Our customers unload laser-cut blanks and perforated steel sheet with robots, and suction cups leak at the holes.
We want a small air-operated magnetic gripper for their end plates.

1. Volume: 1,500 a year. Works cost: 55 euros or less.
2. Holding force: 105 N on flat 2 mm steel sheet, for a payload of 3.5 kg with a safety factor of 3.
3. With that payload it must not slip on lightly oiled sheet at 5 m/s² sideways.
4. Once released, it may pull on the sheet with 0.5 N at most.
5. Supply: air at 3.5 to 6 bar from the customer's 5/2 valve. No electric power for gripping. Each change of state within 0.15 s, valve excluded.
6. If the air fails, a held 2 mm sheet stays held.
7. Room without fittings: 34 x 34 mm and 110 mm long, as grippers stand side by side. Mass: 250 g at most.
8. Mounting, at the customer's choice: a central G1/8 stud on top, 6 mm long, or side brackets. The brackets use M4 screws in pairs 12 mm apart, two pairs 74 mm apart along the length, on two opposite sides. The screws reach 3.5 mm in.
9. Both air hoses on one side, with G1/8 push-in fittings whose studs are 6 mm long.
10. Customers' drop-in switches for 4 mm C-slots must tell gripped from released, and stay within the outline. They switch at about 3 mT.
11. Surroundings: 5 to 70 °C, oil, laser dust and steel chips, which must not be able to jam it.
12. We are a small machining shop. Tooling bought outside may cost 10,000 euros in total, and one fitter assembles by hand with simple jigs.

# The design

**What the air has to beat**

The payload sets the hold: 3.5 kg x 9.81 x 3 = 103 N, so 105 N is the figure to reach. The sheet must still come off at 3.5 bar, and it must stay on with no air at all. A permanent magnet holds without supply, so air only has to switch it.

The obvious layout is a magnet that faces the sheet and is pulled straight back by a piston. I expect to need about 160 N between metal and sheet, because a soft tread will take some of it. A 20 mm piston gives 0.35 x 314 = 110 N at 3.5 bar. At that pressure it would not let go.

A magnet that turns between poles avoids this fight, but it needs a rotary drive or a cam, which costs pieces and fitting time.

I choose a third way. The magnet is magnetised across and slides lengthways between two fixed steel poles. The poles carry the sheet, and the magnet slides out along them. I estimate that the field holds it back by 20 N at most. With 40 N allowed for seal friction, release needs 60 N against 110 N. A 16 mm bore would give 70 N against about 52 N, as friction falls with the seal's length. That margin is too thin for a dry or worn seal.

**A closed steel nose with two poles**

The nose has to lead the field, seal the air and keep chips out, so I make it one closed sleeve of free-cutting steel 11SMnPb30. Nothing moves outside. The magnet is a neodymium ring of 13.5 x 4 x 18 mm in a room 14 mm across.

A plain round tube would short the magnet through its walls. Two flats, 14.92 mm apart, thin the walls there to 0.46 mm. These bridges saturate, and the round ends, with 3.2 mm of wall, become the poles. Inside the chamfered edge, about 108 mm² of pole meets the sheet. At 1.9 T that gives 1.44 N/mm², or 155 N, which agrees with the 160 N that I design for.

The floor must be thin for the same reason: twice the thickness shorts twice the flux. At 0.6 mm, a clamped disc under 6 bar sees 0.75 x 0.6 x 7² / 0.6² = 61 MPa at its edge. I allow 70 MPa in the 0.4 mm radius there, which this steel carries easily, as it yields at about 375 MPa cold drawn and bears some 180 MPa in fatigue.

Above the poles, from 14.5 to 25 mm above the tread, the wall is only 0.4 mm. This choke parts the poles from a thick shunt above. After a stroke of 20 mm the magnet stands from 21.3 to 39.3 mm, so 14.3 of its 18 mm lie in the shunt, and its field closes there.

**Keeping the steel small**

A body all of steel would save seals. But the lower housing alone weighs about 40 g in aluminium and would weigh nearly 120 g in steel, which breaks the 250 g limit. So the sleeve stands in a housing of 6061, with an O-ring above and one below the release port. Its 24 mm collar rests in a pocket and is caught under the barrel.

The worst load on the collar is 188 N from the piston at 6 bar plus the 160 N pull, 348 N in all. Four M3 x 60 screws tie cap, barrel and housing together. Each carries 87 N of this, against a preload of 0.87 / (0.2 x 0.003) = 1,450 N.

The fitting's 6 mm stud would strike the sleeve, so the sleeve has a waist of 17.6 mm there. That leaves 6.2 mm from the housing's face.

**Barrel and switches**

Switch slots could be milled, but eight slots in every barrel is machine time that the cost aim won't bear. An extruded 6063 profile brings the slots and the screw holes with it, for one die. It is sawn to 40 mm, fine bored and hard anodised. The slots fix the bore: 20 mm leaves 0.98 mm of wall, and 22 mm would break through.

A small ring magnet in the piston's head stands 56 mm above the tread when gripping and 76 mm when released. I estimate 6 mT at a switch in the side slots when the piston is there, and under 2 mT when it is away.

**The piston group**

The piston is turned from acetal, which slides well and is light. Its 13.88 mm stem runs greased in the sleeve and keeps the thinner magnet off the wall. From 20 to 70 °C the stem grows across by 13.88 x 0.00011 x 50 = 0.08 mm, within its 0.12 mm of play. Along its 33.1 mm it grows by 0.18 mm. The lowered magnet therefore clears the floor by 0.5 mm, which also covers the damper's give.

The magnet is bonded on a rod of ferritic stainless steel 430, which lets the flux cross. The rod is pinned in the stem. The magnet must stay in line with the poles, so a key pin in the sleeve runs in a keyway in the stem, with 0.1 mm of play each side.

Bought polyurethane washers end both strokes, so the brittle magnet strikes nothing.

**Two air ways without outside pipes**

Grip air enters the cap and passes a 0.8 mm throttle to the piston's top. Release air enters the housing, flows round the waist, passes another 0.8 mm throttle and rises in the keyway. Two notches in the sleeve's rim spread it under the piston. Both ports face the front.

At choked flow a throttle passes about 199 m/s x 0.50 mm² x 0.8 = 80 cm³/s. Over 3.14 cm² that is 250 mm/s, or 0.08 s a stroke.

**The tread**

Bare steel slides on oil. A ring of TPU, 60 Shore A, surrounds the nose and stands 0.2 mm proud. The pull squeezes it flush, at a cost of about 30 N. Radial grooves between its lugs give the oil somewhere to go. Two beads snap into a groove in the nose, so a worn ring is changed by hand. It is moulded without side cores, which keeps the second tool cheap.

**Making and fitting**

At 1,500 a year, housing and cap are milled from square bar and the sleeve is turned. The sleeve's floor is the delicate cut: the drill must stop short and finish at a light feed, or it bulges the floor.

The fitter builds the piston group first. A jig turns the magnet by its own field while the bond sets. The group goes into the sleeve through a plastic guide, and the key pin is pressed in. The sleeve goes down into the housing, then come barrel, cap, screws with thread lock, and the ring. With cap and barrel off, the piston's seal can be changed. To take the magnet out, the key pin must be drawn first.

**Check against the brief**

1. Cost: not costed; machining times and quotes must still show 55 euros or less. The extruded slots, bought dampers and pins, and the simple mould serve it.
2. 105 N on 2 mm sheet: to be tested. I estimate 130 N, and about 110 N with the tread at its proudest, so the margin is thin. At 70 °C the field is some 6% weaker, which can cost 12% of the 160 N, or 19 N, and a proud tread then misses 105 N. The tread must be lowered or its height held closer before release. Thin sheet is the weak spot: about 82 N on 1 mm and 37 N on 0.5 mm. The data sheet therefore gives 3.5 kg for 2 mm sheet alone. For thinner sheet, which the gripper isn't sold for until it is tested, the payload is a third of the force measured at 70 °C with the tread at its proudest. That tread takes about 20 N more, which leaves, before the loss to heat, at most about 2.1 kg on 1 mm and 0.6 kg on 0.5 mm, so heavier blanks need more grippers. Perforated sheet must be rated by trial.
3. Side slip: to be tested. It needs 17.5 N over 126 N of contact, a friction of 0.14, or 0.16 at 70 °C.
4. Residual pull: 0.3 N estimated, to be tested.
5. Air: 110 N against 60 N at 3.5 bar, with both resistances to be tested. Switching time: 0.08 s estimated for the stroke alone. Venting the far side comes on top and must be worked out, and the whole is to be tested. No electric power: met.
6. Air failure: to be tested. A held 2 mm sheet should draw the magnet down. On 0.5 mm sheet only seal friction keeps it there. A sure hold without air is therefore missed on thinner or perforated sheet, where a blank could fall. Before the gripper goes on sale for these, the upper port must get a pilot-operated check valve with a hand vent, which locks the grip air in until release air opens it. The model that follows still has none, and its price, its mass, its effect on the switching time and how long the seals keep the locked air in have to be checked.
7. Room: met, 30 x 30 x 99.4 mm. Mass: met, about 215 g by estimate.
8. Mounting: met. The stud's thread is tapped 8 mm deep and the M4 threads 5 mm. The lower M4 drillings break into the sleeve's seat, but below its seals.
9. Hoses: both on the front, met. Full seating of the studs is to be tested: the lower one has only 0.2 mm to spare, which general tolerances can use up, and the upper port about 0.1 mm of full thread. The waist, the housing's front and the upper thread's depth therefore need closer tolerances.
10. Switches: within the outline, met; switching to be tested. The side slots are the ones to use, since the front and back ones see more stray field.
11. Temperature: the clearances allow for 70 °C, as the piston's head grows by 0.11 mm in 0.15 mm of play; running at both ends is to be tested. Chips and dust can't get in, as the nose is closed, but a robot that presses the nose hard onto a chip can dent the floor, and about 0.3 mm reaches the hot magnet. This stays open: the denting force must be worked out and the customer asked to keep below it. Oil: NBR seals withstand it; the tread's swelling is to be tested.
12. Tooling: one die and one mould, not costed; offers for both must fit 10,000 euros. Hand assembly: met, with jigs for the magnet and its entry.

design.py (build123d, millimetres) builds the pieces and their assembly, and ends with product, the parts list, where each made piece names the folder of its shop programs. Its other words: bodies: what moves as one, the first standing still; joins: how the copies of a body hold; joints: a tree, each at 0 in the pose drawn; flexible: thin and springy; stops: copies that meet at the end of a range; order: each copy with the way it comes from, and how far; show: about six seconds of the product at work; stands: false if it is held, hung or bolted down; mounted: what a wall, door or bench holds; part_of: the larger machine; carries: the load of its use; yearly: how many are made in a year; spec: the ratings, loads, sizes and flows of such a product; drives: what moves each axis; tools: tool points with their payload; tolerances: datums, sizes and fits that matter, by piece.

FILE: design.py
"""Pneumatic magnetic gripper, 30 mm size: a double-acting piston lowers a magnet between the poles of a closed steel nose."""
from math import cos, pi, radians, sin, tan

from build123d import *


# Heights above the tread
RING_H = 10.7
FLANGE_H = 9.5
NECK_H = 6
BLOCK_H = 18
BARREL_H = 40
CAP_H = 15.2
Z_FLANGE = RING_H
Z_NECK = Z_FLANGE + FLANGE_H
Z_BLOCK = Z_NECK + NECK_H
Z_BARREL = Z_BLOCK + BLOCK_H
Z_CAP = Z_BARREL + BARREL_H
Z_TOP = Z_CAP + CAP_H

# Body
SIDE = 30
CORNER = 2
NECK_D = 25.5
NECK_R = 1.5
EDGE = 0.15  # edge break
DRILL_ANGLE = 118

# Pipe thread G1/8 to ISO 228: both ports and the top mount. The ports take push-in air fittings with studs to 6 mm long.
G18_D = 9.728
G18_PITCH = 0.907
G18_DRILL = 8.8
G18_SINK = 10.1
Z_RELEASE = 34.6
Z_GRIP = 91.9
GRIP_THREAD = 7.5  # to the tap's tip; its lead lies past the fitting's stud
GRIP_DEPTH = 8.9  # room under the tap's tip
MOUNT_THREAD = 8  # to the tap's tip; over 6 mm of it is full thread
MOUNT_DEPTH = 9.4
PASSAGE_D = 1.5
PASSAGE_DROP = 3.5  # under the grip port's axis
PASSAGE_PAST = 0.5  # the cross drilling runs past the body's axis
THROTTLE_D = 0.8  # one in each air way; together they set the piston's speed and soften its landing

# Side threads M4
M4_D = 4
M4_PITCH = 0.7
M4_DRILL = 3.3
M4_SINK = 4.2
M4_SPACING = 12
M4_THREAD = 5
M4_DEPTH = 6.1
Z_LOWER_ROW = 15.7
ROW_SPACING = 74
Z_UPPER_ROW = Z_LOWER_ROW + ROW_SPACING

# Tie screws M3
M3_D = 3
M3_PITCH = 0.5
M3_DRILL = 2.5
M3_SINK = 3.2
TIE_SPACING = 22
TIE_LENGTH = 60
TIE_HOLE = 3.4
TIE_HEAD_D, TIE_HEAD_H, TIE_KEY = 5.5, 3, 2.5
TIE_CBORE_D = 6
TIE_CBORE_H = 3.4
TIE_THREAD = 9.2
TIE_DEPTH = 10.7

# Barrel
BARREL_SIDE = 29.4
BARREL_CORNER = 2.3
BORE = 20  # H9
BORE_LEAD, BORE_LEAD_H = 0.5, 1.4  # 20 degree lead-in, its mouth wider than the fitted O-rings
SLOT_SPACING = 7.7
SLOT_MOUTH = 3
SLOT_D = 4.1  # C-slot for 4 mm cylinder switches of the drop-in kind
SLOT_CENTRE = 2.25  # under the face; leaves 1 mm of wall to the bore

# Spigots in the barrel and their static seals, O-ring 17.5 x 1.5
FIT = 0.08  # before coating, h8 in H8 or H9; 0.035 to 0.13 is left after it
SPIGOT_D = BORE - FIT
SPIGOT_H = 4.5  # the cap's
RIM_H = 7.2  # the sleeve's; its end is the piston's lower stop
SPIGOT_LEAD = 0.3
SEAL_ID, SEAL_CORD = 17.5, 1.5
GROOVE_W = 2
GROOVE_DEPTH = 1.15  # from the bore that the ring seals on
GROOVE_LAND = 1.5  # keeps the ring off the barrel's lead-in

# Nose sleeve: a closed tube of low-carbon steel that is the magnet's yoke. The two flats leave bridges so thin that they
# saturate, as the floor does, so the round ends are two poles and meet the sheet themselves. Above them a thin choke parts
# the poles from the thick shunt, in which the lifted magnet's field closes, away from the sheet and the switch slots.
NOSE_D = 20.5
NOSE_FLATS = 15
NOSE_CORNER_R = 2
NOSE_EDGE = 0.2
Z_FACE = 0.2  # the tread stands proud by this much, within 0.12, and the magnet's pull squeezes it flush
SLEEVE_D = NOSE_D - FIT
FLOOR, FLOOR_R = 0.6, 0.4  # 70 MPa in the radius at 6 bar
ROOM_D, ROOM_LEAD = 14, 0.5  # guides the piston's stem
CHOKE_D, Z_CHOKE, Z_SHUNT = 14.8, 14.5, 25  # the poles end inside the housing's seat, which backs them
COLLAR_D, COLLAR_H, COLLAR_FLAT, COLLAR_CORNER_R = 24, 1.4, 10.9, 4
CLIP_D, CLIP_W, Z_CLIP = 19.3, 2.5, 8.4  # groove for the ring's beads
Z_LOWER_SEAL, Z_UPPER_SEAL = 27, 41.2
NOTCH_W, NOTCH_H = 2, 1.2  # air ways under the lower damper
WAIST_D = 17.6  # leaves room for the 6 mm thread of a G1/8 fitting
JET_SINK, JET_ANGLE, Z_JET = 1.5, 22, 35.1
Z_RIM = Z_BARREL + RIM_H
Z_KEY = 49.5  # the key pin stands above the jet, inside the seals

# Housing's inside
POCKET_H, POCKET_PLAY = 1.5, 0.1
Z_POCKET = Z_BARREL - POCKET_H
RELIEF_D = 21.2  # the sleeve's seals pass the port untouched
RELIEF_H = 10
RAMP_H = 0.75
SEAT_EDGE = 0.3

# Main magnet and its arbor
STROKE = 20
MAGNET_GAP = 0.5  # to the floor; it covers the damper's give and the stem's growth at 70 C
MAGNET_D, MAGNET_BORE, MAGNET_L, MAGNET_EDGE = 13.5, 4, 18, 0.3
Z_MAGNET = Z_FACE + FLOOR + MAGNET_GAP
Z_STEM = Z_MAGNET + MAGNET_L
BOND = 0.05
ARBOR_D = MAGNET_BORE - 2 * BOND
ARBOR_IN_MAGNET, ARBOR_IN_STEM, ARBOR_EDGE = 17.5, 10, 0.3
ARBOR_L = ARBOR_IN_MAGNET + ARBOR_IN_STEM
PIN_D, PIN_WALL, PIN_CHAMFER, PIN_SLOT = 2, 0.4, 0.45, 0.25  # spring pins ISO 8752, as fitted in a drilled hole
PIN_SINK = 2.4  # the free pin enters it
ARBOR_PIN_L, ARBOR_PIN_AT = 10, 6  # above the stem's end
KEY_L, KEY_SUNK = 5, 0.1

# Piston and its dampers
DAMPER_OD, DAMPER_ID, DAMPER_T = 19, 12, 1
BUTTON_D, BUTTON_H, BUTTON_PLAY = 13.2, 0.9, 0.1  # on the cap; the upper damper is stretched over it
HOLLOW_D, HOLLOW_H = 8, 6  # in the button, for the head of the ring magnet's screw
Z_PISTON = Z_RIM + DAMPER_T
PISTON_D = BORE - 0.15
PISTON_H = Z_CAP - SPIGOT_H - DAMPER_T - STROKE - Z_PISTON
PISTON_EDGE = 0.4
STEM_D = ROOM_D - 0.12  # runs greased in the sleeve, and keeps the thinner magnet off the wall
STEM_L = Z_PISTON - Z_STEM
ARBOR_PIN_DEPTH = (STEM_D + ARBOR_PIN_L) / 2  # blind: the pin stops there, centred
THROAT_H = 2  # keeps the lower damper, and leads the air from the keyway to the rim's notches
KEYWAY_W, KEYWAY_FLOOR, KEYWAY_PAST = 2.2, 3.9, 0.6  # faces the jet: the release air rises in it and passes under the key pin's tip
PISTON_SEAL_ID, PISTON_SEAL_CORD = 16.5, 2
PISTON_GROOVE_D, PISTON_GROOVE_W, PISTON_GROOVE_AT = 16.6, 2.6, 3
RECESS_D, RECESS_H = 15, 1.3
RING_MAGNET_OD, RING_MAGNET_ID, RING_MAGNET_T, RING_MAGNET_CH = 8, 3, 3, 0.2
MAGNET_POCKET_D = RING_MAGNET_OD + 0.2
MAGNET_SEAT = PISTON_H - RECESS_H - RING_MAGNET_T
WASHER_OD, WASHER_ID, WASHER_T = 7, 3.2, 0.5
SCREW_D, SCREW_L, SCREW_TIP = 2.9, 9.5, 2.3  # forms its own thread in the acetal, which locks it
SCREW_HEAD_D, SCREW_HEAD_H, SCREW_CROSS = 5.5, 2.4, 3
PILOT_D, PILOT_DEPTH, PILOT_SINK = 2.3, 6.6, 3.2  # blind: no air passes the piston

# Friction ring, 60 Shore A; it seats on the flange alone
RING_D = 30
RING_DRAFT = 0.5
RING_LEAD = 0.5
RING_BORE = 20.4  # grips the nose lightly
BEAD_D, BEAD_H, BEAD_LAND = 19.4, 2, 0.8
Z_BEAD = Z_CLIP - BEAD_H / 2
LEDGE = 0.1  # where a bead's ramp meets the bore
CORE_L, CORE_W, CORE_H, CORE_AT, CORE_DRAFT = 9, 2.5, 7, 11, 1  # pockets that even out the wall beside the flats
TREAD_H = 0.7
TREAD_GROOVE = 1
WIDE_SECTOR, WIDE_COUNT, NARROW_COUNT = 22.5, 3, 7
NARROW_SECTOR = (180 - WIDE_COUNT * WIDE_SECTOR) / NARROW_COUNT
# a sector's lugs: where the rim lug begins, its radius, where the inner lug begins, its radius
WIDE_LUGS = (12, 3, 8, 2.4)
SKEW_LUGS = (12, 3, 8.6, 2.4)
NARROW_LUGS = (13.3, 2.2, 10.8, 2)

ON_FLOOR = (Align.CENTER, Align.CENTER, Align.MIN)
HANGING = (Align.CENTER, Align.CENTER, Align.MAX)
FRONT, RIGHT, BACK, LEFT = (0, -1, 0), (1, 0, 0), (0, 1, 0), (-1, 0, 0)
TIES = [(sx * TIE_SPACING / 2, sy * TIE_SPACING / 2) for sx, sy in ((1, 1), (-1, 1), (-1, -1), (1, -1))]


def point_length(d):
    """Length of a twist drill's point."""
    return d / 2 / tan(radians(DRILL_ANGLE / 2))


def side_face(normal, z):
    """A side of the square body at height z: x runs across it, and z points out."""
    out = Vector(normal)
    return Plane(out * SIDE / 2 + Vector(0, 0, z), x_dir=Vector(0, 0, 1).cross(out), z_dir=out)


def row_places(normals, z):
    """The mouths of the M4 pairs on these sides."""
    return [side_face(n, z).location * Pos(s * M4_SPACING / 2, 0) for n in normals for s in (-1, 1)]


def turned(outline):
    """A solid of revolution about z, from (radius, z) corners."""
    with BuildPart(mode=Mode.PRIVATE) as solid:
        with BuildSketch(Plane.XZ):
            Polygon(*outline, align=None)
        revolve(axis=Axis.Z)
    return solid.part


def tapped_hole(d, thread, drill, depth, sink, flat=False):
    """What countersink, drill and tap take out below z = 0."""
    tip = 0 if flat else point_length(drill)
    return turned([(0, 0), (sink / 2, 0), (d / 2, (d - sink) / 2), (d / 2, -thread), (drill / 2, -thread), (drill / 2, -depth), (0, -depth - tip)])


def drilled_hole(d, depth):
    return turned([(0, 0), (d / 2, 0), (d / 2, -depth), (0, -depth - point_length(d))])


def groove(root_d, z, width):
    """A ring groove of that width, centred on z."""
    return turned([(root_d / 2, z - width / 2), (SIDE / 2, z - width / 2), (SIDE / 2, z + width / 2), (root_d / 2, z + width / 2)])


def square_outline(side, corner):
    with BuildSketch(mode=Mode.PRIVATE) as outline:
        Rectangle(side, side)
        chamfer(outline.vertices(), corner)
    return outline.sketch


def nose_outline(grow=0.0):
    with BuildSketch(mode=Mode.PRIVATE) as outline:
        Circle(SLEEVE_D / 2 + grow)
        Rectangle(NOSE_FLATS - FIT + 2 * grow, SIDE, mode=Mode.INTERSECT)
        fillet([v for v in outline.vertices() if abs(v.Y) > 1], NOSE_CORNER_R + grow)
    return outline.sketch


def collar_outline(grow=0.0):
    """Round, with one flat at the back that clocks the sleeve."""
    with BuildSketch(mode=Mode.PRIVATE) as outline:
        Circle(COLLAR_D / 2 + grow)
        with Locations((0, COLLAR_FLAT + grow)):
            Rectangle(SIDE, SIDE, align=(Align.CENTER, Align.MIN), mode=Mode.SUBTRACT)
        fillet([v for v in outline.vertices() if v.Y > 1], COLLAR_CORNER_R + grow)
    return outline.sketch


def barrel_outline(bore=BORE):
    """The extruded section."""
    with BuildSketch(mode=Mode.PRIVATE) as outline:
        add(square_outline(BARREL_SIDE, BARREL_CORNER))
        with PolarLocations(BARREL_SIDE / 2 - SLOT_CENTRE, 4), GridLocations(0, SLOT_SPACING, 1, 2):
            Circle(SLOT_D / 2, mode=Mode.SUBTRACT)
            Rectangle(SLOT_D, SLOT_MOUTH, align=(Align.MIN, Align.CENTER), mode=Mode.SUBTRACT)
        Circle(bore / 2, mode=Mode.SUBTRACT)
        with Locations(*TIES):
            Circle(TIE_HOLE / 2, mode=Mode.SUBTRACT)
    return outline.sketch


def housing_bore():
    """(radius, z) of the sleeve's seat, from the top down."""
    seat, relief = NOSE_D / 2, RELIEF_D / 2
    high, low = Z_RELEASE + RELIEF_H / 2, Z_RELEASE - RELIEF_H / 2
    return [(relief, Z_BARREL), (relief, Z_POCKET), (seat, Z_POCKET - RAMP_H), (seat, high + RAMP_H), (relief, high), (relief, low),
            (seat, low - RAMP_H), (seat, Z_FLANGE + SEAT_EDGE), (seat + SEAT_EDGE, Z_FLANGE)]


def make_housing():
    with BuildPart() as housing:
        # flange and port block
        with BuildSketch(Plane.XY.offset(Z_FLANGE)):
            add(square_outline(SIDE, CORNER))
        extrude(amount=Z_BARREL - Z_FLANGE)
        chamfer(housing.edges().group_by(Axis.Z)[-1], EDGE)
        # neck
        with BuildSketch(Plane.XZ) as neck:
            with Locations((NECK_D / 2, Z_NECK)):
                Rectangle(SIDE / 2, NECK_H, align=(Align.MIN, Align.MIN))
            fillet(neck.vertices().group_by(Axis.X)[0], NECK_R)
        revolve(axis=Axis.Z, mode=Mode.SUBTRACT)
        # the sleeve's seat and the pocket for its collar
        add(turned([(0, Z_BARREL), *housing_bore(), (0, Z_FLANGE)]), mode=Mode.SUBTRACT)
        with BuildSketch(Plane.XY.offset(Z_POCKET)):
            add(collar_outline(POCKET_PLAY))
        extrude(amount=POCKET_H, mode=Mode.SUBTRACT)
        # release port, G1/8, open to the seat
        with Locations(side_face(FRONT, Z_RELEASE)):
            add(tapped_hole(G18_D, GRIP_THREAD, G18_DRILL, GRIP_DEPTH, G18_SINK), mode=Mode.SUBTRACT)
        # M4 pairs
        with Locations(*row_places((FRONT, RIGHT, BACK, LEFT), Z_LOWER_ROW)):
            add(tapped_hole(M4_D, M4_THREAD, M4_DRILL, M4_DEPTH, M4_SINK), mode=Mode.SUBTRACT)
        # threads for the tie screws
        with Locations(*[(x, y, Z_BARREL) for x, y in TIES]):
            add(tapped_hole(M3_D, TIE_THREAD, M3_DRILL, TIE_DEPTH, M3_SINK), mode=Mode.SUBTRACT)
    return housing.part


def jet_side(d, z):
    """A place on the diameter d, on the side of the release air's jet: y runs up, and z points out."""
    out = Vector(-sin(radians(JET_ANGLE)), -cos(radians(JET_ANGLE)), 0)
    return Plane(out * d / 2 + Vector(0, 0, z), x_dir=Vector(0, 0, 1).cross(out), z_dir=out)


def make_nose_sleeve():
    body, spigot, choke, room = SLEEVE_D / 2, SPIGOT_D / 2, CHOKE_D / 2, ROOM_D / 2
    with BuildPart() as sleeve:
        # nose: two poles, parted by the flats
        with BuildSketch(Plane.XY.offset(Z_FACE)):
            add(nose_outline())
        extrude(amount=Z_CHOKE - Z_FACE)
        chamfer(sleeve.edges().group_by(Axis.Z)[0], NOSE_EDGE)
        # groove for the ring's beads
        add(groove(CLIP_D, Z_CLIP, CLIP_W), mode=Mode.SUBTRACT)
        # choke, shunt, collar and spigot
        add(turned([(0, Z_CHOKE), (choke, Z_CHOKE), (choke, Z_SHUNT), (body, Z_SHUNT), (body, Z_POCKET + COLLAR_H), (spigot, Z_POCKET + COLLAR_H),
                    (spigot, Z_RIM - SPIGOT_LEAD), (spigot - SPIGOT_LEAD, Z_RIM), (0, Z_RIM)]))
        with BuildSketch(Plane.XY.offset(Z_POCKET)):
            add(collar_outline())
        extrude(amount=COLLAR_H)
        # grooves for three O-rings
        for z in (Z_LOWER_SEAL, Z_UPPER_SEAL):
            add(groove(NOSE_D - 2 * GROOVE_DEPTH, z, GROOVE_W), mode=Mode.SUBTRACT)
        add(groove(BORE - 2 * GROOVE_DEPTH, Z_BARREL + GROOVE_LAND + GROOVE_W / 2, GROOVE_W), mode=Mode.SUBTRACT)
        # waist behind the release port
        add(groove(WAIST_D, Z_RELEASE, RELIEF_H), mode=Mode.SUBTRACT)
        # the magnet's room, with a lead-in and a radius at its floor
        with BuildSketch(Plane.XZ) as section:
            Polygon((0, Z_FACE + FLOOR), (room, Z_FACE + FLOOR), (room, Z_RIM - ROOM_LEAD), (room + ROOM_LEAD, Z_RIM), (0, Z_RIM), align=None)
            fillet(section.vertices().group_by(Axis.Y)[0].sort_by(Axis.X)[-1], FLOOR_R)
        revolve(axis=Axis.Z, mode=Mode.SUBTRACT)
        # notches in the rim and the key pin's hole
        with Locations((0, 0, Z_RIM)):
            Box(SIDE, NOTCH_W, NOTCH_H, align=HANGING, mode=Mode.SUBTRACT)
        with Locations(jet_side(SPIGOT_D, Z_KEY)):
            CounterSinkHole(PIN_D / 2, PIN_SINK / 2, KEY_L, 90)
        # countersunk throttle for the release air
        with Locations(jet_side(WAIST_D, Z_JET)):
            CounterSinkHole(THROTTLE_D / 2, JET_SINK / 2, WAIST_D - ROOM_D, 90)
    return sleeve.part


def make_barrel():
    bore, mouth = BORE / 2, BORE / 2 + BORE_LEAD
    with BuildPart() as barrel:
        extrude(barrel_outline(), amount=BARREL_H)
        add(turned([(0, 0), (mouth, 0), (bore, BORE_LEAD_H), (0, BORE_LEAD_H)]), mode=Mode.SUBTRACT)
        add(turned([(0, BARREL_H), (mouth, BARREL_H), (bore, BARREL_H - BORE_LEAD_H), (0, BARREL_H - BORE_LEAD_H)]), mode=Mode.SUBTRACT)
    return barrel.part


def make_cap():
    spigot, under, passage = SPIGOT_D / 2, Z_CAP - SPIGOT_H, Z_GRIP - PASSAGE_DROP
    button, shank = BUTTON_D / 2, DAMPER_T + BUTTON_PLAY
    end = under - shank - BUTTON_H
    with BuildPart() as cap:
        with BuildSketch(Plane.XY.offset(Z_CAP)):
            add(square_outline(SIDE, CORNER))
        extrude(amount=CAP_H)
        chamfer(cap.edges().group_by(Axis.Z)[-1], EDGE)
        # spigot with its O-ring groove, and the hollow button that keeps the upper damper
        add(turned([(0, Z_CAP), (spigot, Z_CAP), (spigot, under + SPIGOT_LEAD), (spigot - SPIGOT_LEAD, under), (button, under),
                    (button, end + SPIGOT_LEAD), (button - SPIGOT_LEAD, end), (HOLLOW_D / 2, end), (HOLLOW_D / 2, end + HOLLOW_H), (0, end + HOLLOW_H)]))
        add(groove(BORE - 2 * GROOVE_DEPTH, Z_CAP - GROOVE_LAND - GROOVE_W / 2, GROOVE_W), mode=Mode.SUBTRACT)
        add(groove(DAMPER_ID, under - shank / 2, shank), mode=Mode.SUBTRACT)
        # grip port, G1/8
        with Locations(side_face(FRONT, Z_GRIP)):
            add(tapped_hole(G18_D, GRIP_THREAD, G18_DRILL, GRIP_DEPTH, G18_SINK, flat=True), mode=Mode.SUBTRACT)
        # a cross drilling and a throttle lead from its floor to the piston
        with Locations(side_face(FRONT, passage)):
            add(drilled_hole(PASSAGE_D, SIDE / 2 + PASSAGE_PAST), mode=Mode.SUBTRACT)
        with Locations(Plane((0, 0, under), z_dir=(0, 0, -1))):
            add(drilled_hole(THROTTLE_D, passage - under), mode=Mode.SUBTRACT)
        # M4 pairs
        with Locations(*row_places((RIGHT, LEFT), Z_UPPER_ROW)):
            add(tapped_hole(M4_D, M4_THREAD, M4_DRILL, M4_DEPTH, M4_SINK), mode=Mode.SUBTRACT)
        # blind top mount, G1/8, and counterbores for the tie screws
        with Locations((0, 0, Z_TOP)):
            add(tapped_hole(G18_D, MOUNT_THREAD, G18_DRILL, MOUNT_DEPTH, G18_SINK, flat=True), mode=Mode.SUBTRACT)
            with Locations(*TIES):
                CounterBoreHole(TIE_HOLE / 2, TIE_CBORE_D / 2, TIE_CBORE_H, CAP_H)
    return cap.part


def tread_sectors():
    """Middle angle, width and lugs of each of the twenty sectors."""
    half = [(k * WIDE_SECTOR, WIDE_SECTOR, SKEW_LUGS if k else WIDE_LUGS) for k in (-1, 0, 1)]
    half += [(WIDE_COUNT * WIDE_SECTOR / 2 + (k + 0.5) * NARROW_SECTOR, NARROW_SECTOR, NARROW_LUGS) for k in range(NARROW_COUNT)]
    return [(angle + turn, width, lugs) for turn in (0, 180) for angle, width, lugs in half]


def sector_lugs(width, rim_from, rim_r, inner_from, inner_r):
    """A half-round lug at the rim and a crescent inside it, between two radial grooves."""
    apex = TREAD_GROOVE / 2 / sin(radians(width / 2))
    spread = RING_D * tan(radians(width / 2))
    with BuildSketch(mode=Mode.PRIVATE) as lugs:
        with Locations((inner_from + RING_D / 2, 0)):
            SlotOverall(RING_D, 2 * inner_r)
        with Locations((rim_from - TREAD_GROOVE + RING_D / 2, 0)):
            SlotOverall(RING_D, 2 * (rim_r + TREAD_GROOVE), mode=Mode.SUBTRACT)
        with Locations((rim_from + RING_D / 2, 0)):
            SlotOverall(RING_D, 2 * rim_r)
        Polygon((apex, 0), (apex + RING_D, -spread), (apex + RING_D, spread), align=None, mode=Mode.INTERSECT)
    return lugs.sketch


def ring_pockets():
    with BuildPart(mode=Mode.PRIVATE) as pockets:
        with BuildSketch(Plane.XY.offset(RING_H)):
            with GridLocations(2 * CORE_AT, 0, 2, 1):
                SlotOverall(CORE_L, CORE_W, rotation=90)
        extrude(amount=-CORE_H, taper=CORE_DRAFT)
    return pockets.part


def make_friction_ring():
    bore, bead, lip = RING_BORE / 2, BEAD_D / 2, Z_BEAD + BEAD_H
    # opening for the nose: a bead on each round side snaps into its groove, with play above and below
    with BuildPart(mode=Mode.PRIVATE) as opening:
        extrude(nose_outline(FIT / 2), amount=lip)
        add(turned([(bead, Z_BEAD), (RING_D / 2, Z_BEAD), (RING_D / 2, lip), (bore - LEDGE, lip), (bead, Z_BEAD + BEAD_LAND)]), mode=Mode.SUBTRACT)
    with BuildPart() as ring:
        # tread
        with BuildSketch():
            for angle, width, lugs in tread_sectors():
                add(sector_lugs(width, *lugs), rotation=angle)
        extrude(amount=TREAD_H)
        # sleeve, with draft
        with Locations((0, 0, TREAD_H)):
            Cylinder(RING_D, RING_H - TREAD_H, align=ON_FLOOR)
        Cone(RING_D / 2 - RING_H * tan(radians(RING_DRAFT)), RING_D / 2, RING_H, align=ON_FLOOR, mode=Mode.INTERSECT)
        add(opening.part, mode=Mode.SUBTRACT)
        add(ring_pockets(), mode=Mode.SUBTRACT)
        # bore with a lead-in
        add(turned([(0, lip), (bore, lip), (bore, RING_H - RING_LEAD), (bore + RING_LEAD, RING_H), (0, RING_H)]), mode=Mode.SUBTRACT)
    return ring.part


def cross_place(x, z):
    """The mouth of a hole that runs across the axis, from that x."""
    return Plane((x, 0, z), x_dir=BACK, z_dir=RIGHT if x > 0 else LEFT)


def make_piston():  # z = 0 is the head's underside, and the keyway faces -y
    head, stem, edge = PISTON_D / 2, STEM_D / 2, PISTON_EDGE
    with BuildPart() as piston:
        add(turned([(0, -STEM_L), (stem - edge, -STEM_L), (stem, edge - STEM_L), (stem, 0), (head - edge, 0), (head, edge),
                    (head, PISTON_H - edge), (head - edge, PISTON_H), (0, PISTON_H)]))
        add(groove(PISTON_GROOVE_D, PISTON_GROOVE_AT, PISTON_GROOVE_W), mode=Mode.SUBTRACT)
        add(groove(DAMPER_ID, -THROAT_H / 2, THROAT_H), mode=Mode.SUBTRACT)
        # room for the cap's button, the ring magnet's pocket and the pilot hole for its screw
        with Locations((0, 0, PISTON_H)):
            CounterBoreHole(MAGNET_POCKET_D / 2, RECESS_D / 2, RECESS_H, PISTON_H - MAGNET_SEAT)
        with Locations((0, 0, MAGNET_SEAT)):
            add(drilled_hole(PILOT_D, PILOT_DEPTH), mode=Mode.SUBTRACT)
            Cone(0, PILOT_SINK / 2, PILOT_SINK / 2, align=HANGING, mode=Mode.SUBTRACT)
        # socket for the arbor, which stops on its floor
        with Locations(Plane((0, 0, -STEM_L), z_dir=(0, 0, -1))):
            CounterSinkHole(ARBOR_D / 2, ARBOR_D / 2 + ARBOR_EDGE, ARBOR_IN_STEM, 90)
        # the arbor pin's hole
        with Locations(cross_place(stem, ARBOR_PIN_AT - STEM_L)):
            add(drilled_hole(PIN_D, ARBOR_PIN_DEPTH), mode=Mode.SUBTRACT)
            Cone(0, PIN_SINK / 2, PIN_SINK / 2, align=HANGING, mode=Mode.SUBTRACT)
        # keyway
        with BuildSketch(Plane.XZ.offset(KEYWAY_FLOOR)):
            SlotCenterPoint((0, -STEM_L), (0, Z_KEY + KEYWAY_PAST - Z_PISTON), KEYWAY_W)
        extrude(amount=stem, mode=Mode.SUBTRACT)
    return piston.part


def make_arbor():  # ferritic, so the magnet's flux crosses it; z = 0 lies at the stem's end
    with BuildPart() as arbor:
        with Locations((0, 0, -ARBOR_IN_MAGNET)):
            Cylinder(ARBOR_D / 2, ARBOR_L, align=ON_FLOOR)
        chamfer(arbor.edges().filter_by(GeomType.CIRCLE), ARBOR_EDGE)
        with Locations(*[cross_place(side * ARBOR_D / 2, ARBOR_PIN_AT) for side in (-1, 1)]):
            CounterSinkHole(PIN_D / 2, PIN_SINK / 2, ARBOR_D, 90)
    return arbor.part


def washer(outside, inside, thickness):
    with BuildPart() as disc:
        with BuildSketch():
            Circle(outside / 2)
            Circle(inside / 2, mode=Mode.SUBTRACT)
        extrude(amount=thickness)
    return disc.part


def make_damper():
    return washer(DAMPER_OD, DAMPER_ID, DAMPER_T)


def make_magnet_washer():
    return washer(WASHER_OD, WASHER_ID, WASHER_T)


def make_main_magnet():  # magnetised along y, from pole to pole of the nose
    with BuildPart() as magnet:
        add(washer(MAGNET_D, MAGNET_BORE, MAGNET_L))
        chamfer(magnet.edges().filter_by(GeomType.CIRCLE), MAGNET_EDGE)
    return magnet.part


def make_ring_magnet():
    with BuildPart() as magnet:
        add(washer(RING_MAGNET_OD, RING_MAGNET_ID, RING_MAGNET_T))
        fillet(magnet.edges().filter_by(GeomType.CIRCLE), RING_MAGNET_CH)
    return magnet.part


def o_ring(inside, cord):
    with BuildPart() as ring:
        Torus((inside + cord) / 2, cord / 2)
    return ring.part


def make_static_seal():
    return o_ring(SEAL_ID, SEAL_CORD)


def make_piston_seal():
    return o_ring(PISTON_SEAL_ID, PISTON_SEAL_CORD)


def spring_pin(length):
    """ISO 8752, hanging from z = 0, with its slot toward -y."""
    with BuildPart() as pin:
        Cylinder(PIN_D / 2, length, align=HANGING)
        chamfer(pin.edges().filter_by(GeomType.CIRCLE), PIN_CHAMFER, PIN_WALL / 2)
        Cylinder(PIN_D / 2 - PIN_WALL, length, align=HANGING, mode=Mode.SUBTRACT)
        with Locations((0, -PIN_D / 2, 0)):
            Box(PIN_SLOT, PIN_D, length, align=HANGING, mode=Mode.SUBTRACT)
    return pin.part


def make_arbor_pin():
    return spring_pin(ARBOR_PIN_L)


def make_key_pin():  # keeps the magnet within 2 degrees of the poles; its slot is turned down, off the keyway's flanks
    return spring_pin(KEY_L)


def make_tie_screw():  # ISO 4762
    with BuildPart() as screw:
        Cylinder(TIE_HEAD_D / 2, TIE_HEAD_H, align=ON_FLOOR)
        Cylinder(M3_D / 2, TIE_LENGTH, align=HANGING)
        chamfer(screw.edges().group_by(Axis.Z)[0] + screw.edges().group_by(Axis.Z)[-1], M3_D / 10)
        with BuildSketch(Plane.XY.offset(TIE_HEAD_H)):
            RegularPolygon(TIE_KEY / 2, 6, major_radius=False)
        extrude(amount=-TIE_HEAD_H * 0.55, mode=Mode.SUBTRACT)
    return screw.part


def make_magnet_screw():  # pan head screw for plastics
    with BuildPart() as screw:
        Cylinder(SCREW_HEAD_D / 2, SCREW_HEAD_H, align=ON_FLOOR)
        fillet(screw.edges().group_by(Axis.Z)[-1], SCREW_HEAD_H / 2)
        add(turned([(0, 0), (SCREW_D / 2, 0), (SCREW_D / 2, SCREW_TIP - SCREW_L), (SCREW_D / 10, -SCREW_L), (0, -SCREW_L)]))
        with BuildSketch(Plane.XY.offset(SCREW_HEAD_H)):
            Rectangle(SCREW_CROSS, SCREW_CROSS / 5)
            Rectangle(SCREW_CROSS / 5, SCREW_CROSS)
        extrude(amount=-SCREW_HEAD_H / 2, mode=Mode.SUBTRACT)
    return screw.part


Z_RING_MAGNET = Z_PISTON + MAGNET_SEAT
Z_DAMPER = Z_CAP - SPIGOT_H - DAMPER_T
KEYED = (0, 0, -JET_ANGLE)  # turns the keyway to the jet
SEAL_Z = (Z_LOWER_SEAL, Z_UPPER_SEAL, Z_BARREL + GROOVE_LAND + GROOVE_W / 2, Z_CAP - GROOVE_LAND - GROOVE_W / 2)

if __name__ == "__main__":
    static_seal, damper, tie_screw = make_static_seal(), make_damper(), make_tie_screw()
    assembly = Compound(children=[
        Location() * make_housing(),  # Housing-1
        Location() * make_nose_sleeve(),  # Nose sleeve-1
        Location((0, 0, Z_BARREL)) * make_barrel(),  # Barrel-1
        Location() * make_cap(),  # Cap-1
        Location() * make_friction_ring(),  # Friction ring-1
        jet_side(SPIGOT_D - 2 * KEY_SUNK, Z_KEY).location * make_key_pin(),  # Key pin-1
        *[Location((0, 0, z)) * static_seal for z in SEAL_Z],  # Static seal
        *[Location((x, y, Z_TOP - TIE_CBORE_H)) * tie_screw for x, y in TIES],  # Tie screw, thread lock
        *[Location((0, 0, z)) * damper for z in (Z_DAMPER, Z_RIM)],  # Damper
        Location((0, 0, Z_PISTON), KEYED) * make_piston(),  # Piston-1
        Location((0, 0, Z_PISTON + PISTON_GROOVE_AT)) * make_piston_seal(),  # Piston seal-1
        Location((0, 0, Z_RING_MAGNET)) * make_ring_magnet(),  # Ring magnet-1
        Location((0, 0, Z_RING_MAGNET + RING_MAGNET_T)) * make_magnet_washer(),  # Magnet washer-1
        Location((0, 0, Z_RING_MAGNET + RING_MAGNET_T + WASHER_T)) * make_magnet_screw(),  # Magnet screw-1
        Location((0, 0, Z_STEM), KEYED) * make_arbor(),  # Arbor-1
        Location((0, 0, Z_STEM), KEYED) * cross_place(ARBOR_PIN_L / 2, ARBOR_PIN_AT).location * make_arbor_pin(),  # Arbor pin-1
        Location((0, 0, Z_MAGNET)) * make_main_magnet(),  # Main magnet-1
    ])

UP, DOWN = [0, 0, 1], [0, 0, -1]
JET_SIDE, PIN_SIDE = ([round(v, 4) for v in Vector(way).rotate(Axis.Z, -JET_ANGLE)] for way in (FRONT, RIGHT))
# A 2 mm sheet comes off at about 130 N: the pull, less 30 N of the squeezed tread. Across the unsqueezed tread the pull is 109 N; released, 0.3 N at most.
PULL_N = 160  # between the nose and the sheet on its face
SHIFT_N = 20  # the most that the field holds the magnet back by, on any plate: it slides out along the poles, and never carries the sheet
LOW_BAR, AIR_BAR = 3.5, 6
LOW_N, PISTON_N = (round(bar / 10 * pi * BORE ** 2 / 4) for bar in (LOW_BAR, AIR_BAR))

# Supply: air at 3.5 to 6 bar from a 5/2 valve outside; the upper port grips, the lower one releases.
# The gripper has no electric part and no cable. Cylinder switches are accessories: in the side faces' slots, level with the
# ring magnet's two end positions, each sees 6 mT when the piston is there and under 2 mT when it is at the other end.
product = {
    "name": "Pneumatic magnetic gripper",
    "yearly": 1500,
    "pieces": {
        "Housing": {"folder": "housing", "material": "aluminium 6061-T6", "finish": "anodised aluminium"},
        "Nose sleeve": {"folder": "nose_sleeve", "material": "free-cutting steel 11SMnPb30", "finish": "nickel"},
        "Barrel": {"folder": "barrel", "material": "aluminium 6063-T6", "finish": "hard anodised aluminium"},
        "Cap": {"folder": "cap", "material": "aluminium 6061-T6", "finish": "anodised aluminium"},
        "Friction ring": {"folder": "friction_ring", "material": "TPU", "finish": "#ff8a24 plastic"},
        "Piston": {"folder": "piston", "material": "acetal (POM)", "finish": "white plastic"},
        "Arbor": {"folder": "arbor", "material": "stainless steel 430", "finish": "stainless steel"},
        "Damper": {"bought": "polyurethane washer 12 x 19 x 1, 90 Shore A", "material": "TPU", "finish": "#c8a23c plastic", "grams": 0.2},
        "Main magnet": {"bought": "ring magnet 13.5 x 4 x 18, magnetised across, neodymium N50M", "material": "neodymium magnet", "finish": "nickel", "grams": 17.6},
        "Ring magnet": {"bought": "ring magnet 8 x 3 x 3, magnetised along, neodymium", "material": "neodymium magnet", "finish": "nickel", "grams": 0.97},
        "Magnet washer": {"bought": "NYLON M3"},
        "Magnet screw": {"bought": "TAPPING 2.9x9.5", "material": "stainless steel 304", "finish": "stainless steel"},
        "Arbor pin": {"bought": "slotted spring pin ISO 8752 2 x 10, stainless", "material": "stainless spring steel 301", "finish": "stainless steel", "grams": 0.14, "flexible": True},
        "Key pin": {"bought": "slotted spring pin ISO 8752 2 x 5, stainless", "material": "stainless spring steel 301", "finish": "stainless steel", "grams": 0.07, "flexible": True},
        "Tie screw, thread lock": {"bought": "ISO4762 M3x60", "material": "stainless steel 304", "finish": "stainless steel"},
        "Static seal": {"bought": "ORING 17.5x1.5", "material": "rubber NBR"},
        "Piston seal": {"bought": "ORING 16.5x2", "material": "rubber NBR"},
    },
    "bodies": {
        "body": ["Housing-1"],
        "magnet piston": ["Piston-1", "Piston seal-1", "Damper-2", "Ring magnet-1", "Magnet washer-1", "Magnet screw-1", "Arbor-1", "Arbor pin-1", "Main magnet-1"],
    },
    "joins": [
        ["Friction ring-1", "Nose sleeve-1", "snap"],
        ["Key pin-1", "Nose sleeve-1", "press"],
        *[["Arbor pin-1", piece, "press"] for piece in ("Piston-1", "Arbor-1")],
        ["Main magnet-1", "Arbor-1", "glue"],  # against the stem's end, in a jig that holds the keyway, centres the magnet and turns it by its field
    ],
    "joints": [{"name": "stroke", "type": "slide", "on": "body", "moves": "magnet piston", "at": [0, 0, Z_PISTON], "axis": UP, "range": [0, STROKE]}],
    "stops": [{"joint": "stroke", "at": 0, "between": ["Damper-2", "Nose sleeve-1"]},
              {"joint": "stroke", "at": STROKE, "between": ["Piston-1", "Damper-1"]}],
    # Forces at 6 bar. Without air the seal's friction and the field keep the state: a held sheet draws the magnet down, the shunt holds it up
    "drives": [{"joint": "stroke", "by": ["Barrel-1", "Piston-1"], "rated": PISTON_N, "peak": PISTON_N, "speed": 250, "brake": False}],
    "tools": [{"on": "Nose sleeve-1", "at": [0, 0, Z_FACE], "payload_kg": 3.5}],  # a third of the rated 105 N, on 2 mm steel sheet
    "order": [
        {"put": ["Housing-1"]},
        {"group": "nose", "steps": [
            {"put": ["Nose sleeve-1"]},
            {"put": ["Static seal-2"], "from": DOWN, "travel": 45},
            {"put": ["Static seal-1"], "from": DOWN, "travel": 30},
            {"put": ["Static seal-3"], "from": UP, "travel": 8},
            {"group": "piston", "steps": [
                {"put": ["Piston-1"]},
                {"put": ["Piston seal-1"], "from": UP, "travel": 8},
                {"put": ["Damper-2"], "from": DOWN, "travel": 36},
                {"put": ["Ring magnet-1"], "from": UP, "travel": 8},
                {"put": ["Magnet washer-1"], "from": UP, "travel": 5},
                {"put": ["Magnet screw-1"], "from": UP, "travel": 15},
                {"put": ["Arbor-1"], "from": DOWN, "travel": 14},
                {"put": ["Arbor pin-1"], "from": PIN_SIDE, "travel": 18},
                {"put": ["Main magnet-1"], "from": DOWN, "travel": 22}]},
            {"put": ["@piston"], "from": UP, "travel": 55},
            {"put": ["Key pin-1"], "from": JET_SIDE, "travel": 10}]},
        {"put": ["@nose"], "from": UP, "travel": 50},
        {"put": ["Barrel-1"], "from": UP, "travel": 20},
        {"group": "cap", "steps": [
            {"put": ["Cap-1"]},
            {"put": ["Static seal-4"], "from": DOWN, "travel": 8},
            {"put": ["Damper-1"], "from": DOWN, "travel": 5}]},
        {"put": ["@cap"], "from": UP, "travel": 10},
        {"put": [f"Tie screw, thread lock-{k}" for k in (1, 2, 3, 4)], "from": UP, "travel": 66},
        {"put": ["Friction ring-1"], "from": DOWN, "travel": 14},
    ],
    "show": [{"move": {"stroke": STROKE}, "seconds": 1.5}, {"move": {"stroke": 0}, "seconds": 1.5},
             {"move": {"stroke": STROKE}, "seconds": 1.5}, {"move": {"stroke": 0}, "seconds": 1.5}],
    "tolerances": {
        "Barrel": {"general": "ISO 2768-mK", "features": [{"at": [BORE / 2, 0, BARREL_H / 2], "size": "H9", "ra": 0.4}]},
        "Housing": {"general": "ISO 2768-mK", "datums": [[(RELIEF_D + COLLAR_D) / 4, 0, Z_POCKET], [NOSE_D / 2, 0, Z_NECK]], "features": [
            *[{"at": [NOSE_D / 2, 0, z], "size": "H8", "ra": 0.8} for z in (Z_NECK, Z_UPPER_SEAL)],
            *[{"at": [SIDE / 2 - 1, 0, z], "place": 0.03} for z in (Z_FLANGE, Z_BARREL)]]},
        "Cap": {"general": "ISO 2768-mK", "features": [
            {"at": [SPIGOT_D / 2, 0, Z_CAP - GROOVE_LAND / 2], "size": "h8"},
            {"at": [BORE / 2 - GROOVE_DEPTH, 0, SEAL_Z[3]], "size": "h9"}]},
        "Nose sleeve": {"general": "ISO 2768-mK", "datums": [[0, 0, Z_FACE], [0, ROOM_D / 2, Z_RELEASE]], "features": [
            {"at": [0, ROOM_D / 2, Z_RELEASE], "size": "H8", "ra": 0.8},
            *[{"at": [0, SLEEVE_D / 2, z], "size": "h8", "position": 0.04} for z in (Z_FLANGE, Z_LOWER_SEAL + GROOVE_W, Z_UPPER_SEAL + GROOVE_W * 0.6)],
            {"at": [0, SPIGOT_D / 2, Z_BARREL + GROOVE_LAND / 2], "size": "h8", "position": 0.03},
            *[{"at": [0, bore / 2 - GROOVE_DEPTH, z], "size": "h9"} for bore, z in zip((NOSE_D, NOSE_D, BORE), SEAL_Z)],
            {"at": [0, CHOKE_D / 2, Z_NECK], "size": "js10", "position": 0.04},
            *[{"at": [side * (NOSE_FLATS - FIT) / 2, 0, Z_CLIP], "place": 0.03} for side in (-1, 1)],
            *[{"at": [(NOSE_D + COLLAR_D) / 4, 0, z], "place": 0.02} for z in (Z_POCKET, Z_POCKET + COLLAR_H)],
            {"at": [0, 0, Z_FACE + FLOOR], "place": 0.03},
            {"at": [0, (ROOM_D + BORE) / 4, Z_RIM], "place": 0.03}]},
        "Friction ring": {"datums": [[RING_D / 2 - 1, 0, RING_H]], "features": [{"at": [RING_D / 2 - 1, 0, 0], "place": 0.07}]},
        "Piston": {"general": "ISO 2768-mK", "datums": [[0, DAMPER_OD / 2 - 1, 0], [0, STEM_D / 2, -STEM_L / 2]], "features": [
            {"at": [0, STEM_D / 2, -STEM_L / 2], "size": "h9"},
            *[{"at": [0, PISTON_D / 2, z], "size": "h9", "position": 0.03} for z in (1, PISTON_H - 1)],
            {"at": [0, PISTON_GROOVE_D / 2, PISTON_GROOVE_AT], "size": "h9"},
            {"at": [0, STEM_D / 3, -STEM_L], "place": 0.05},
            {"at": [0, 0, ARBOR_IN_STEM / 4 - STEM_L], "d": ARBOR_D, "size": "H10", "position": 0.06},
            {"at": [STEM_D / 3, 0, ARBOR_PIN_AT - STEM_L], "d": PIN_D, "size": "H12", "position": 0.15},
            *[{"at": [side * KEYWAY_W / 2, -STEM_D / 3, -STEM_L / 2], "place": 0.04} for side in (-1, 1)]]},
        "Arbor": {"general": "ISO 2768-mK", "datums": [[0, 0, ARBOR_IN_STEM], [0, ARBOR_D / 2, 0]], "features": [
            {"at": [0, ARBOR_D / 2, 0], "size": "h9"},
            {"at": [0, 0, ARBOR_PIN_AT], "d": PIN_D, "size": "H12", "position": 0.15}]},
    },
    "stands": False,
    "mounted": ["Cap-1"],
    "part_of": "robot end-of-arm tool",
    "carries": [{"on": ["Nose sleeve-1"], "newtons": PULL_N}],
    "spec": {
        "size": [SIDE, SIDE, Z_TOP],
        "grams": 215,
        "celsius": [5, 70],
        "mates": [["Cap-1", "G1/8"], ["Housing-1", "G1/8"], ["Cap-1", "M4"], ["Housing-1", "M4"]],
        "loads": [{"in": "Barrel-1", "bar": AIR_BAR}, {"in": "Nose sleeve-1", "bar": AIR_BAR}],
        "work": [{"drive": "stroke", "by": "fluid", "out": "stroke", "travel": STROKE, "newtons": SHIFT_N, "rated": LOW_N}],
        "flows": [  # each ends in its side of the cylinder, and runs backward when the valve outside vents it
            {"of": "air", "bar": AIR_BAR, "in": [0, 2 - SIDE / 2, Z_GRIP], "out": [0, 0, Z_DAMPER - STROKE / 2], "bore": THROTTLE_D},
            {"of": "air", "bar": AIR_BAR, "in": [0, 2 - SIDE / 2, Z_RELEASE], "out": [(ROOM_D + BORE) / 4, 0, Z_RIM - NOTCH_H / 2], "bore": THROTTLE_D},
        ],
    },
}
